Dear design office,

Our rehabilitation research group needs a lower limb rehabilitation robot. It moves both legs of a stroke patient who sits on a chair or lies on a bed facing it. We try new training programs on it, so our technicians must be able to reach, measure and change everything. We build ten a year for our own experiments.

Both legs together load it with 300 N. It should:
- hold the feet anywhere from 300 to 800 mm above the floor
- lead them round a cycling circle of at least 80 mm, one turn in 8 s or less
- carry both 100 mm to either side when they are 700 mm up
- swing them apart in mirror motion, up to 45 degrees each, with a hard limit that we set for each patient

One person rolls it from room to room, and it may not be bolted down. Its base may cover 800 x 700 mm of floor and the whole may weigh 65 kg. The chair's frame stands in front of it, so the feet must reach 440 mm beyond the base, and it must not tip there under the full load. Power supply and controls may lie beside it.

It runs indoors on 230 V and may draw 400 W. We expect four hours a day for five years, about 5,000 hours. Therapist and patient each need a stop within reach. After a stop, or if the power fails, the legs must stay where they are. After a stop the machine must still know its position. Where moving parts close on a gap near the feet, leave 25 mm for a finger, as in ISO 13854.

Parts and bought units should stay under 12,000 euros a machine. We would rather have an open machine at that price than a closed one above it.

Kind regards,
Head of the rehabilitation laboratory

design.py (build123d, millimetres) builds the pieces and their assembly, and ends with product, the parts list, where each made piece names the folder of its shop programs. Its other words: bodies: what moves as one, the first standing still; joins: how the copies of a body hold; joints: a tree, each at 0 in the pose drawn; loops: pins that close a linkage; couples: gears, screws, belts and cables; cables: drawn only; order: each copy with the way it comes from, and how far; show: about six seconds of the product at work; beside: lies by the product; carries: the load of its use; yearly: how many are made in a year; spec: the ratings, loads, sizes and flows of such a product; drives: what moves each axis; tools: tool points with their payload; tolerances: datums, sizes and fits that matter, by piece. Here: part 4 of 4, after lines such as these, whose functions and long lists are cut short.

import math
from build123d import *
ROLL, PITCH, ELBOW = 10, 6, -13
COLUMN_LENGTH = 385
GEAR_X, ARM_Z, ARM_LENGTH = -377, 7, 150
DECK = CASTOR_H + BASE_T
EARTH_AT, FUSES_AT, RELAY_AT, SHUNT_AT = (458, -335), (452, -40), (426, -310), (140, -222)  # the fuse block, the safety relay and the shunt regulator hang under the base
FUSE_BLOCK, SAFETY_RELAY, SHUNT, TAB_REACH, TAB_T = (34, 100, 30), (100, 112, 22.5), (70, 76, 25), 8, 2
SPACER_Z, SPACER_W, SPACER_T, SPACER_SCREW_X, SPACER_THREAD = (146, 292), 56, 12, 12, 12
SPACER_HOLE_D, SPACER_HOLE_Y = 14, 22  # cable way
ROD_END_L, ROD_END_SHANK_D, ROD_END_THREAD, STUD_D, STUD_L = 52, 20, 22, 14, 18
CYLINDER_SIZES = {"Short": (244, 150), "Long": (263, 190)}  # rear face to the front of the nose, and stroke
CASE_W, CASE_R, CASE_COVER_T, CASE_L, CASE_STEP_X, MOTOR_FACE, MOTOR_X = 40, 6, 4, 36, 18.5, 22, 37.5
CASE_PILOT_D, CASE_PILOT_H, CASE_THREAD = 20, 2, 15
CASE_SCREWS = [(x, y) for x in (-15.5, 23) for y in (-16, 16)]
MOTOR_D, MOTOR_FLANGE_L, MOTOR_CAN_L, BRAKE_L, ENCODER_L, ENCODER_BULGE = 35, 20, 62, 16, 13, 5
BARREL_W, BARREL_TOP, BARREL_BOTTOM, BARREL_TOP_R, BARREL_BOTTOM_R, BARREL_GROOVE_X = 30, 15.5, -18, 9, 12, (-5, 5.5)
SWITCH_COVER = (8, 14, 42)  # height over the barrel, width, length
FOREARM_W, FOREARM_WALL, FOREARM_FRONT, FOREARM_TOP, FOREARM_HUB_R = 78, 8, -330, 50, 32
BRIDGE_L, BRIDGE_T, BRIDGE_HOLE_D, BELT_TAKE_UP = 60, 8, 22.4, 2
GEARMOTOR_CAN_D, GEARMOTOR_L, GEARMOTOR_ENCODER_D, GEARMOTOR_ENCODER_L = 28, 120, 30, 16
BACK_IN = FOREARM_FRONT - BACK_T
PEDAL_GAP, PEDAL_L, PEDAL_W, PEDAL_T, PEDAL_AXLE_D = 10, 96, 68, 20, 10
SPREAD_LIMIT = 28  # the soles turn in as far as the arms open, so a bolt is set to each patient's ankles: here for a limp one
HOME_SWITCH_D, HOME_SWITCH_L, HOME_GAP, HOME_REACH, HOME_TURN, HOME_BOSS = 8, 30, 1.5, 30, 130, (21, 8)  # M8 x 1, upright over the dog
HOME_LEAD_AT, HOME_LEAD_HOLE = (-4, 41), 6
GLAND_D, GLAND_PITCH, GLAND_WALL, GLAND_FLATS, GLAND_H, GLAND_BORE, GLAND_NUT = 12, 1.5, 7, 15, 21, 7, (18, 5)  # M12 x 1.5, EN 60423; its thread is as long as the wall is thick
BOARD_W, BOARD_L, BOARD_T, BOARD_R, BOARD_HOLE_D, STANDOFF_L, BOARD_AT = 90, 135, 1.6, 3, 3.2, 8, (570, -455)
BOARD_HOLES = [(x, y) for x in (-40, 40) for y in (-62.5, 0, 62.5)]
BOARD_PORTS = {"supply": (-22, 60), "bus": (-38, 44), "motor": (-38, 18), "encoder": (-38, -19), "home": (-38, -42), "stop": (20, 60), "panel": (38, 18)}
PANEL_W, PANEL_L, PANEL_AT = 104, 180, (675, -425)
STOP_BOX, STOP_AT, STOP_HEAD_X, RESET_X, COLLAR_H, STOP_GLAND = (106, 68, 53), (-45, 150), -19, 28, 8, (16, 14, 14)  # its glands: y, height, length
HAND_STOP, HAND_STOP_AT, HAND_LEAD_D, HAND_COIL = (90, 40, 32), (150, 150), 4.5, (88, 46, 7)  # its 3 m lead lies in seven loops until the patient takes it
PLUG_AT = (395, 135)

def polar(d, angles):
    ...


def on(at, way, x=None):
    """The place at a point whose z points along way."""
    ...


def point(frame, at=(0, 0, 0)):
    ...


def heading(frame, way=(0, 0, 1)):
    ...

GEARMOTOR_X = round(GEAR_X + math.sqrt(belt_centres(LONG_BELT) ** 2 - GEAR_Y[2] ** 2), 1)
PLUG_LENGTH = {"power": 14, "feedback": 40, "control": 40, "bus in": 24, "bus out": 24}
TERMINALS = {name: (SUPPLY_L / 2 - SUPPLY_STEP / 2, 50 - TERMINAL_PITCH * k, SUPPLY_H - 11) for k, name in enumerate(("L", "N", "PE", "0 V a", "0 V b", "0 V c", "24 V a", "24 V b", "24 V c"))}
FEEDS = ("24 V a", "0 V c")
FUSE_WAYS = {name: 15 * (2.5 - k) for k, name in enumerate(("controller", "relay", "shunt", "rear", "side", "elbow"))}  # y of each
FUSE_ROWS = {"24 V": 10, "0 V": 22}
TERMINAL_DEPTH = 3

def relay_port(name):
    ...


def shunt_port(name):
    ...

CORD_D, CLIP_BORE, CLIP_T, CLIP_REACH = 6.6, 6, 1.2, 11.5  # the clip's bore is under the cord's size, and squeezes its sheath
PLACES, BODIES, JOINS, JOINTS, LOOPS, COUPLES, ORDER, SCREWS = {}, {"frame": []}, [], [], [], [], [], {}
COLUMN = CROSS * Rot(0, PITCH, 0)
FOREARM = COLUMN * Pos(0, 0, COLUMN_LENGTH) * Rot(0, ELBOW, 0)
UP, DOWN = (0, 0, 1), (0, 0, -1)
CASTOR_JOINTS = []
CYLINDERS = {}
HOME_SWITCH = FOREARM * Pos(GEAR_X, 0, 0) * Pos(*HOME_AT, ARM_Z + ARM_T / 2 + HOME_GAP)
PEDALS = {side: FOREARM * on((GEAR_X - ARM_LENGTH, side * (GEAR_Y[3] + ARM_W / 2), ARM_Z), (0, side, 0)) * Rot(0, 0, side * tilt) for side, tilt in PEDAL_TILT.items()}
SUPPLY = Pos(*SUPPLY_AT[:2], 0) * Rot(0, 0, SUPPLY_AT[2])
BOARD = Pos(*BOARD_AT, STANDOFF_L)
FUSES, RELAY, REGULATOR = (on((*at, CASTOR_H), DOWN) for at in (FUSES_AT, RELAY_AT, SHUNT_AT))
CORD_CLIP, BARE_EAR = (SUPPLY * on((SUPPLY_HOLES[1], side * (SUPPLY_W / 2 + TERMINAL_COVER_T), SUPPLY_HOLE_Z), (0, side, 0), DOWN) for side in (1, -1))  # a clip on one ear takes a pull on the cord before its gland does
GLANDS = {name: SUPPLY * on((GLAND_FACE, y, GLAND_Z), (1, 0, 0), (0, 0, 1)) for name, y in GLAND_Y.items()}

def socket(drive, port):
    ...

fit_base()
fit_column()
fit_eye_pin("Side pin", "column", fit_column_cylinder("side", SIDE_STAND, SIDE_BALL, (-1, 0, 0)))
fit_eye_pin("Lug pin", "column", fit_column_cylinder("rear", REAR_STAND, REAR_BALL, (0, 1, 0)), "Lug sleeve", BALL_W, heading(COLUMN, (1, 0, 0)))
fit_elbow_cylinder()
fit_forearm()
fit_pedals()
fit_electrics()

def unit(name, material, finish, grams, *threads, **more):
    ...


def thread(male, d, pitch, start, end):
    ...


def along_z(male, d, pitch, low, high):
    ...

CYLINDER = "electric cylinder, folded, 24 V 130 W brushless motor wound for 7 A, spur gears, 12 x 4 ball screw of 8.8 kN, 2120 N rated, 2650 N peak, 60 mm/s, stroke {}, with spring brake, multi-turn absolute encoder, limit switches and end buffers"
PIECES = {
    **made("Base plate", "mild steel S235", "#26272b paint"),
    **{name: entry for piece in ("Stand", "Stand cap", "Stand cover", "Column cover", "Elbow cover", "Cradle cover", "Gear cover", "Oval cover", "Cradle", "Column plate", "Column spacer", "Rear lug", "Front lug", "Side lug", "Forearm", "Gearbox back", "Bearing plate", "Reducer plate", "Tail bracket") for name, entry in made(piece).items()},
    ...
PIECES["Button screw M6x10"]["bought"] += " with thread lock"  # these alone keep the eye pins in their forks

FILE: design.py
for kind, (_, stroke) in CYLINDER_SIZES.items():
    name = CYLINDER.format(stroke)
    PIECES[f"{kind} barrel"] = unit(name, "aluminium", "aluminium", 470 + 2 * stroke, *[thread(False, 4, 0.7, (x, y, 0), (x, y, CASE_THREAD)) for x, y in CASE_SCREWS])
    PIECES[f"{kind} tube"] = unit(name, "stainless steel", "stainless steel", 90 + 1.2 * stroke, *[along_z(True, STUD_D, 2, 0, STUD_L)] * (kind == "Short"))
    PIECES[f"{kind} nose"] = unit(name, "acetal (POM)", "black plastic", 10)
    PIECES[f"{kind} motor"] = unit(name, "steel", "black paint", 380)

# A cylinder gives 0.15 N m x 11 x 2 pi x 0.82 / 4 mm = 2120 N, at 50 mm/s, and runs 60 mm/s lightly loaded; its drive's current limit allows 2650 N.
# With 300 N on the pedals, the worst poses ask 1640 N of the rear cylinder, 1120 N of the elbow's and 560 N of the side one.
# At a mean of 1100 N a screw lasts (8800 / 1100)^3 million turns, some 2000 km or over 10000 hours.
# The mirror drive gives 1.6 N m x 32 / 16 x 16 x 0.87 = 44 N m at 31 degrees a second; its current limit allows 60 N m.
THRUST_N, THRUST_PEAK, THRUST_SPEED = 2120, 2650, 60
LEVERS = {"roll": (182, 229), "pitch": (178, 222), "elbow": (178, 258)}  # shortest and longest over the whole range


def column_drive(axis, cylinder):
    """The least torque and speed that a cylinder gives at its axis."""
    shortest, longest = LEVERS[axis]
    by = [CYLINDERS[cylinder]["barrel"], CYLINDERS[cylinder]["tube"]]
    return {"joint": axis, "by": by, "rated": round(THRUST_N * shortest / 1000), "peak": round(THRUST_PEAK * shortest / 1000), "speed": round(math.degrees(THRUST_SPEED / longest)), "brake": True}


AXES = [
    column_drive("roll", "side"),
    column_drive("pitch", "rear"),
    column_drive("elbow", "elbow"),
    {"joint": "spread", "by": ["Gearhead-1", "Gearhead shaft-1"], "rated": 44, "peak": 60, "speed": 31, "brake": True},
]
CYCLE_AT, CYCLE_D = (-492, 581), 95  # the cycling exercise, from the main joint: the largest circle on which the robot stands under its full load


def cycling(turn):
    """Pitch and elbow that put the pedals at this point of their circle."""
    x, z = (a + b for a, b in zip(CYCLE_AT, polar(CYCLE_D, [turn])[0]))
    forearm = math.hypot(ARM_LENGTH - GEAR_X, ARM_Z)
    rise = math.asin((x**2 + z**2 - COLUMN_LENGTH**2 - forearm**2) / (2 * COLUMN_LENGTH * forearm))
    pitch = math.atan2(x, z) - math.atan2(-forearm * math.cos(rise), COLUMN_LENGTH + forearm * math.sin(rise))
    return {"pitch": round(math.degrees(pitch) - PITCH, 1), "elbow": round(math.degrees(rise - math.asin(ARM_Z / forearm)) - ELBOW, 1)}


def paced(*poses):
    """Steady moves through these poses, each as long as its slowest drive needs."""
    speeds, now, moves = {axis["joint"]: axis["speed"] for axis in AXES}, {}, []
    for pose in poses:
        seconds = max(abs(angle - now.get(axis, 0)) / speeds[axis] for axis, angle in pose.items())
        moves.append({"move": pose, "seconds": math.ceil(100 * seconds) / 100, "steady": True})
        now.update(pose)
    return moves


def cable(d, colour, start, *way):
    """From one terminal to another. A terminal is a body and a place whose z points out of it; a bare point lies on the frame."""
    *way, end = way
    stations = [(start[0], point(start[1]))] + [item if len(item) == 2 else ("frame", Vector(item)) for item in way] + [(end[0], point(end[1]))]
    legs = [(b[1] - a[1]).normalized() for a, b in zip(stations, stations[1:])]
    ways = [heading(start[1])] + [(a + b).normalized() for a, b in zip(legs, legs[1:])] + [-heading(end[1])]
    return {"d": d, "finish": f"{colour} rubber", "through": [[body, [round(v, 1) for v in at], [round(v, 3) for v in to]] for (body, at), to in zip(stations, ways)]}


def terminal(name):
    return "frame", SUPPLY * Pos(3.3, 0, 0) * on(TERMINALS[name], (1, 0, 0))


def drive_plug(drive, port, pole=0):
    return "frame", socket(drive, port) * Pos(5 * pole, 0, PLUG_LENGTH[port])


def board_port(name, pole=0):
    return "frame", BOARD * Pos(*BOARD_PORTS[name], BOARD_T) * Pos(3.8 * pole, 0, 0)


def fuse_way(name, row):
    return "frame", FUSES * on((TERMINAL_DEPTH - FUSE_BLOCK[0] / 2, FUSE_WAYS[name], FUSE_ROWS[row]), (-1, 0, 0))


def fuse_feed(x):
    return "frame", FUSES * on((x, FUSE_BLOCK[1] / 2, FUSE_ROWS["0 V"]), (0, 1, 0))


def relay_terminal(name):
    return "frame", RELAY * relay_port(name) * Pos(0, 0, -TERMINAL_DEPTH)


def shunt_terminal(name):
    return "frame", REGULATOR * shunt_port(name) * Pos(0, 0, -TERMINAL_DEPTH)


def through_gland(name):
    """From outside a gland of the terminal cover to the inner face of its wall."""
    return [("frame", point(GLANDS[name], (0, 0, z))) for z in (GLAND_H + 6, GLAND_H, -GLAND_WALL)]


def on_supply(*spots):
    return [("frame", point(SUPPLY, spot)) for spot in spots]


def stop_gland(side):
    y, z, length = STOP_GLAND
    return "frame", Pos(STOP_AT) * on((STOP_BOX[0] / 2 + length, side * y, z), (1, 0, 0))


def fused_pair(d, name, way, plus, minus):
    """A red and a black lead from one way of the fuse block; the black one runs a little inside and below the red."""
    return [cable(d, "red", fuse_way(name, "24 V"), *way, plus), cable(d, "black", fuse_way(name, "0 V"), *[(x - d, y + d, z - d) for x, y, z in way], minus)]


def hand_lead():
    """Loops round the hand stop, one on another."""
    long, wide, loops = HAND_COIL
    return [(HAND_STOP_AT[0] + 15 + long * math.sin(k * math.pi / 4), HAND_STOP_AT[1] + wide * math.cos(k * math.pi / 4), HAND_LEAD_D * (0.6 + k / 8)) for k in range(-1, 8 * loops + 1)]


def cylinder_cables(name, side, power, feedback, signals):
    """Motor, encoder, brake and limit switches of a cylinder; they leave it on one side."""
    body, frame = f"{name} cylinder", CYLINDERS[name]["frame"]
    at = lambda x, y, z: (body, point(frame, (x, side * y, z)))
    outlet = lambda x, width, z: (body, frame * on((x, side * width / 2, z), (0, side, 0)))
    brake = MOTOR_FACE + MOTOR_FLANGE_L + MOTOR_CAN_L
    return [
        cable(6, "black", outlet(MOTOR_X, MOTOR_D, brake - 8), at(MOTOR_X - 18, 46, brake - 20), *power, drive_plug(name, "power", 1)),
        cable(5, "black", outlet(MOTOR_X, MOTOR_D - 3, brake + BRAKE_L + ENCODER_L / 2), at(MOTOR_X - 4, 48, brake + 12), *feedback, drive_plug(name, "feedback")),
        cable(3, "red", outlet(MOTOR_X, MOTOR_D - 1, brake + BRAKE_L / 2), at(MOTOR_X - 14, 32, brake + 4), at(-24, 30, 80), *signals, drive_plug(name, "control", 1)),
        cable(3, "yellow", (body, frame * on((BARREL_BOTTOM - SWITCH_COVER[0], 0, CASE_L + 12), (-1, 0, 0))), at(-42, 10, 56), *[(x + 3, y, z + 3) for x, y, z in signals], drive_plug(name, "control")),
    ]


def column_run(x, y):
    """From the forearm's hollow, past the elbow and down through both spacers."""
    inside = [(x - 12, y - 3, COLUMN_LENGTH - 45), *[(x, y, z + step) for z in SPACER_Z[::-1] for step in (20, -20)], (x + 22, y - 6, 92), (x + 70, y - 30, 92)]
    return [("forearm", point(FOREARM, (-48, y - 4, x - 6)))] + [("column", point(COLUMN, spot)) for spot in inside]


SLACK_LOOP_AT, SLACK_LOOP_R = (100, -220), 40  # on the middle rail


def deck_run(k):
    """From the foot of the column across the base to the controller; three cables side by side, in a slack loop that pays out as the column leans and the forearm rises."""
    loop = [Vector(*SLACK_LOOP_AT, DECK + 3) + Vector(SLACK_LOOP_R - 6 * k, 0).rotate(Axis.Z, angle) for angle in range(90, 271, 45)]
    return [(150 + 6 * k, -75, 205), (166 + 6 * k, -134, 120), (146 + 3 * k, -171 - 6 * k, 82), *map(tuple, loop), (240, -262 + 6 * k, DECK + 3), (330 + 6 * k, -300, DECK + 6), (440, -365 - 6 * k, DECK + 3), (500, -405 - 14 * k, DECK + 2)]


def on_forearm(*spots):
    return [("forearm", point(FOREARM, spot)) for spot in spots]

# Rails
#   230 V      mains plug, 10 A, through the cord clip and a gland into the terminal cover, to L, N and PE (the longest core); the supply has its own fuse; PE goes on, by the second gland, to a stud on the base plate
#   24 V       supply, 14.6 A, and 29 A for 5 s, by 4 mm2 to the fuse block. Each way has a 24 V and a 0 V lead of its own:
#              10 A to each drive (poles 1 and 2 of its 15 A power plug) and to the shunt regulator, 5 A to the controller, 3 A to the safety relay and the cylinders' brakes
#              Cycling under 300 N takes a mean of 3 A and 5 A at most. With every axis at its worst load at once it is 13.2 A at 50 mm/s, and 15 A at 60 mm/s for the 3.2 s of a stroke.
#              With all four motors at their current limits it is 27.5 A at 50 mm/s, and the drives stop after 2 s of that.
#              What the legs give back, 180 W at most, goes to the shunt regulator, from the drives and from the controller alike. It holds the rail at 26.5 V, under the 28.8 V at which the supply trips.
#   5 V, 3.3 V regulators on the controller, 1 A and 0.15 A: touch panel, mirror encoder, processor and CAN
# Loads
#   side, rear and elbow motor (7 A, 8.8 A peak)      U, V, W and earth on poles 3 to 6 of its drive's power plug, 6 mm black four-core
#   their absolute encoders                           its drive's feedback plug, 5 mm black cable
#   their brakes (0.3 A)                              its drive's control plug, red twin lead: plus from the safety relay, minus to the drive's brake output
#   their limit switches, two each                    its drive's control plug, yellow three-core
#   mirror motor (2.1 A, 2.9 A peak), brake (0.2 A)   the controller's H-bridge and brake switch, 4 mm black four-core up the column
#   mirror encoder and home switch                    the controller's inputs, grey and white cables up the column
#   logic of drives, relay, controller and panel (1 A), and CAN from the controller to the drives, white cables in a chain, with 120 ohm at each end: on the controller, and a plug in the side drive
#   fan                                               inside the supply
# Stop
#   The stop box and the patient's hand stop lie in series in both channels of the safety relay, which finds shorts and welded contacts, and closes again only on the reset button.
#   Its contact 1 feeds the drives' safe torque off inputs and 2 the cylinders' brake coils (grey four-core to each control plug), 3 the H-bridge and 4 the mirror brake (grey four-core to the controller).
#   No brake shares a rail with a motor, so all four close even while the legs drive the motors. Drives and controller stay powered, and keep their positions.
CORD_WAY = [("frame", point(CORD_CLIP, (-CLIP_REACH, y, CLIP_BORE / 2 + CLIP_T))) for y in (25, 8, -8, -20)]
CORD_END = GLANDS["cord"] * on((0, 0, -GLAND_WALL - 3), DOWN)  # inside the cover, where the sheath ends and the three cores part
CABLES = [
    cable(CORD_D, "black", ("frame", Pos(*PLUG_AT, 18.5) * on((62, 0, 0), (1, 0, 0))), (492, 112, 12), (482, 50, 4), (446, 10, 4), (424, -120, 4), (422, -190, 6), (430, -212, 9), (450, -221, 14), (470, -212, 20), (478, -192, 23), *CORD_WAY, (467, -104, 17), (448, -66, 9), (454, -37, 9), (472, -29, 11), (490, -37, 13), *through_gland("cord"), ("frame", CORD_END * Rot(180, 0, 0))),
    *[cable(2.6, colour, ("frame", CORD_END), *on_supply(*way), terminal(name)) for name, colour, way in (("L", "brown", [(121, 48.5, 17), (111, 50, 19)]), ("N", "blue", [(121, 43, 17), (111, 40.5, 19)]), ("PE", "green", [(124, 43, 10), (117, 36, 11), (110, 31.5, 17)]))],
    cable(3.6, "green", terminal("PE"), *on_supply((111, 30.5, 20), (123, 24.5, 16.5)), *through_gland("earth")[::-1], (523, -39, 22), (521, -33, 40), (516, -46, 59), (508, -72, 70), (500, -124, 74), (484, -220, 76), (496, -315, 76), (484, -333, 72), ("frame", Pos(*EARTH_AT, DECK) * on((14, 0, 2.1), (1, 0, 0)))),
    cable(4.4, "red", terminal(FEEDS[0]), (550, -114, 19.5), (552, -90, 28), (538, -76, 46), (510, -88, 50), (493, -120, 46), (472, -130, 40), (460, -112, 33), fuse_feed(8)),
    cable(4.4, "black", terminal(FEEDS[1]), (540.5, -114, 19.5), (544, -96, 26), (535, -86, 41), (512, -98, 44), (490, -134, 42), (456, -136, 38), (444, -110, 32), fuse_feed(-8)),
    *fused_pair(3.6, "shunt", [(404, -52, 38), (380, -116, 28), (330, -170, 26), (250, -212, 32), (205, -226, 42)], shunt_terminal("24 V"), shunt_terminal("0 V")),
    *fused_pair(3.6, "rear", [(402, -40, 44), (368, -78, 44), (356, -96, 74), (388, -104, 102), (436, -116, 100), (450, -140, 87)], drive_plug("rear", "power", -2.5), drive_plug("rear", "power", -1.5)),
    *fused_pair(3.6, "elbow", [(404, -14, 42), (372, -66, 42), (200, -100, 44), (128, -102, 58), (108, -74, 80), (106, -44, 84)], drive_plug("elbow", "power", -2.5), drive_plug("elbow", "power", -1.5)),
    *fused_pair(3.6, "side", [(402, -26, 36), (360, -110, 30), (290, -220, 32), (200, -310, 48), (160, -355, 72), (152, -392, 84), (172, -410, 84)], drive_plug("side", "power", -2.5), drive_plug("side", "power", -1.5)),
    *fused_pair(2.6, "controller", [(414, -84, 42), (412, -125, 44), (460, -165, 46), (494, -205, 44), (498, -290, 40), (512, -360, 44), (546, -388, 42)], board_port("supply", -0.5), board_port("supply", 0.5)),
    *fused_pair(2.6, "relay", [(408, -68, 42), (398, -130, 42), (398, -215, 44)], relay_terminal("24 V"), relay_terminal("0 V")),
    cable(6, "grey", relay_terminal("stop"), (448, -222, 40), (410, -150, 20), (402, -60, 4), (402, 40, 4), (366, 88, 4), (250, 92, 4), (110, 94, 4), (56, 128, 10), stop_gland(-1)),
    cable(HAND_LEAD_D, "black", stop_gland(1), (60, 170, 6), *hand_lead(), (226, 182, 34), (240, 160, 24), ("frame", Pos(HAND_STOP_AT) * on((HAND_STOP[0] / 2 + STOP_GLAND[2], 0, HAND_STOP[2] / 2), (1, 0, 0)))),
    cable(5, "grey", relay_terminal("controller"), (510, -354, 52), (566, -364, 58), (588, -388, 42), board_port("stop")),
    cable(4, "grey", relay_terminal("rear"), (344, -256, 42), (326, -170, 42), (332, -112, 58), (350, -90, 78), (369, -108, 82), drive_plug("rear", "control", -1)),
    cable(4, "grey", relay_terminal("elbow"), (322, -270, 40), (230, -170, 42), (192, -122, 58), (184, -86, 78), drive_plug("elbow", "control", -1)),
    cable(4, "grey", relay_terminal("side"), (330, -352, 48), (250, -360, 74), (134, -382, 74), (108, -436, 76), (120, -484, 80), drive_plug("side", "control", -1)),
    cable(4, "red", board_port("panel"), (616, -442, 34), (636, -470, 32), (638, -504, 20), (624, -516, 7), (611, -502, 4), ("frame", Pos(PANEL_AT) * on((-PANEL_W / 2 + 2, -62, 6), (-1, 0, 0)))),
    cable(5, "white", board_port("bus"), (515, -405, 62), (450, -340, 96), (330, -320, 80), (284, -230, 80), (296, -118, 84), (334, -112, 84), drive_plug("rear", "bus in")),
    cable(5, "white", drive_plug("rear", "bus out"), (316, -105, 100), (268, -88, 108), (222, -70, 90), drive_plug("elbow", "bus in")),
    cable(5, "white", drive_plug("elbow", "bus out"), (236, -90, 86), (262, -190, 96), (190, -265, 74), (104, -340, 74), (108, -470, 72), (138, -520, 78), drive_plug("side", "bus in")),
    *cylinder_cables("side", 1, [(100, -345, 180), (112, -350, 96), (138, -420, 76)], [(112, -305, 190), (122, -330, 92), (116, -420, 84), (136, -456, 82)], [(62, -335, 130), (96, -370, 76), (104, -460, 76), (132, -496, 80)]),
    *cylinder_cables("rear", -1, [(296, -84, 170), (330, -92, 104), (400, -106, 112), (430, -128, 90)], [(262, -82, 180), (300, -98, 98), (372, -100, 100), (399, -112, 88)], [(300, -32, 130), (318, -66, 80), (358, -100, 78)]),
    *cylinder_cables("elbow", 1, [(-150, -112, 190), (-104, -118, 96), (-20, -98, 73), (80, -92, 72), (120, -56, 78)], [(-184, -118, 210), (-124, -128, 92), (-20, -110, 70), (100, -112, 76), (150, -80, 80)], [(-96, -104, 230), (-86, -112, 115), (-35, -120, 74), (20, -124, 70), (120, -124, 70), (184, -84, 78)]),
    cable(4, "black", ("forearm", FOREARM * on((GEARMOTOR_X + GEARMOTOR_CAN_D / 2, 0, FOREARM_TOP - BRIDGE_T - GEARMOTOR_L + 10), (1, 0, 0))), *on_forearm((-74, 6, -50), (-70, 12, -20)), *column_run(-3, SPACER_HOLE_Y - 2), *deck_run(0), board_port("motor")),
    cable(4, "grey", ("forearm", FOREARM * on((GEARMOTOR_X - GEARMOTOR_ENCODER_D / 2 - 10, 0, FOREARM_TOP - BRIDGE_T - GEARMOTOR_L - GEARMOTOR_ENCODER_L / 2), (-1, 0, 0))), *on_forearm((-156, 10, -68), (-138, 24, -32), (-96, 26, -6)), *column_run(3, SPACER_HOLE_Y - 2), *deck_run(1), board_port("encoder")),
    cable(3, "white", ("forearm", HOME_SWITCH * Pos(0, 0, HOME_SWITCH_L)), *on_forearm((-392, -10, 59), (-381, -10, 60), (-366, -8, 48), *[(x, *HOME_LEAD_AT) for x in (BACK_IN - 10, BACK_IN, FOREARM_FRONT + FOREARM_WALL, FOREARM_FRONT + FOREARM_WALL + 10)], (-285, 16, 34), (-250, 26, 28), (-180, 26, 26), (-140, 26, 4), (-90, 26, -4)), *column_run(0, SPACER_HOLE_Y + 3), *deck_run(2), board_port("home")),
]

product = {
    "name": "Lower limb rehabilitation robot",
    "yearly": 10,
    "pieces": PIECES,
    "bodies": BODIES,
    "joins": JOINS,
    "joints": JOINTS + CASTOR_JOINTS,
    "loops": LOOPS,
    "couples": COUPLES,
    "drives": AXES,
    "tools": [{"on": f"Pedal spindle-{k}", "at": list(point(PEDALS[side], (0, 0, PEDAL_GAP + PEDAL_L / 2))), "payload_kg": 15} for k, side in ((1, -1), (2, 1))],
    # The pedals reach beyond the front castors, so the robot is drawn back 40 before it is braked, which swings the castors forward. It then stands under 300 N as far as
    # 610 ahead of the main joint, under 405 N on the cycling circle and under 205 N at full reach; with the castors trailing, the figures are 545, 310 N and 155 N.
    # To the far side it stands under 300 N as far as 180. The controller weighs the legs by the cylinders' currents all the while, keeps the pedals where the robot
    # stands under that load, and draws them in when it rises. They stay 200 above the floor for the heels; lighter legs may cycle on circles of up to 225.
    "carries": [{"on": ["Pedal spindle-1", "Pedal spindle-2"], "newtons": 300}],
    "cables": CABLES,
    "beside": ["Power supply-1", *[f"Standoff-{k + 1}" for k in range(len(BOARD_HOLES))], "Touch panel-1", "Touch glass-1", "Stop box-1", "Stop head-1", "Reset button-1", "Hand stop-1", "Hand stop head-1", "Mains plug-1"],
    # The dowel holes of these pairs are reamed through both pieces, lined up and screwed together, before they are painted. The pieces are then numbered, parted and cleaned, and stay a set.
    "tolerances": {"together": [["Base plate", "Stand"], *[["Column plate", piece] for piece in ("Column spacer", "Rear lug", "Front lug")], *[["Gearbox back", piece] for piece in ("Bearing plate", "Reducer plate", "Forearm")]]},
    "order": ORDER,
    "show": paced({"roll": -ROLL - 8, "spread": SPREAD_LIMIT - 3, **cycling(300)}, {"roll": -ROLL, "spread": 0}, *[cycling(300 + turn) for turn in range(30, 361, 30)]),
    "spec": {"grams": 58000, "volts": 230, "watts": 400},
}
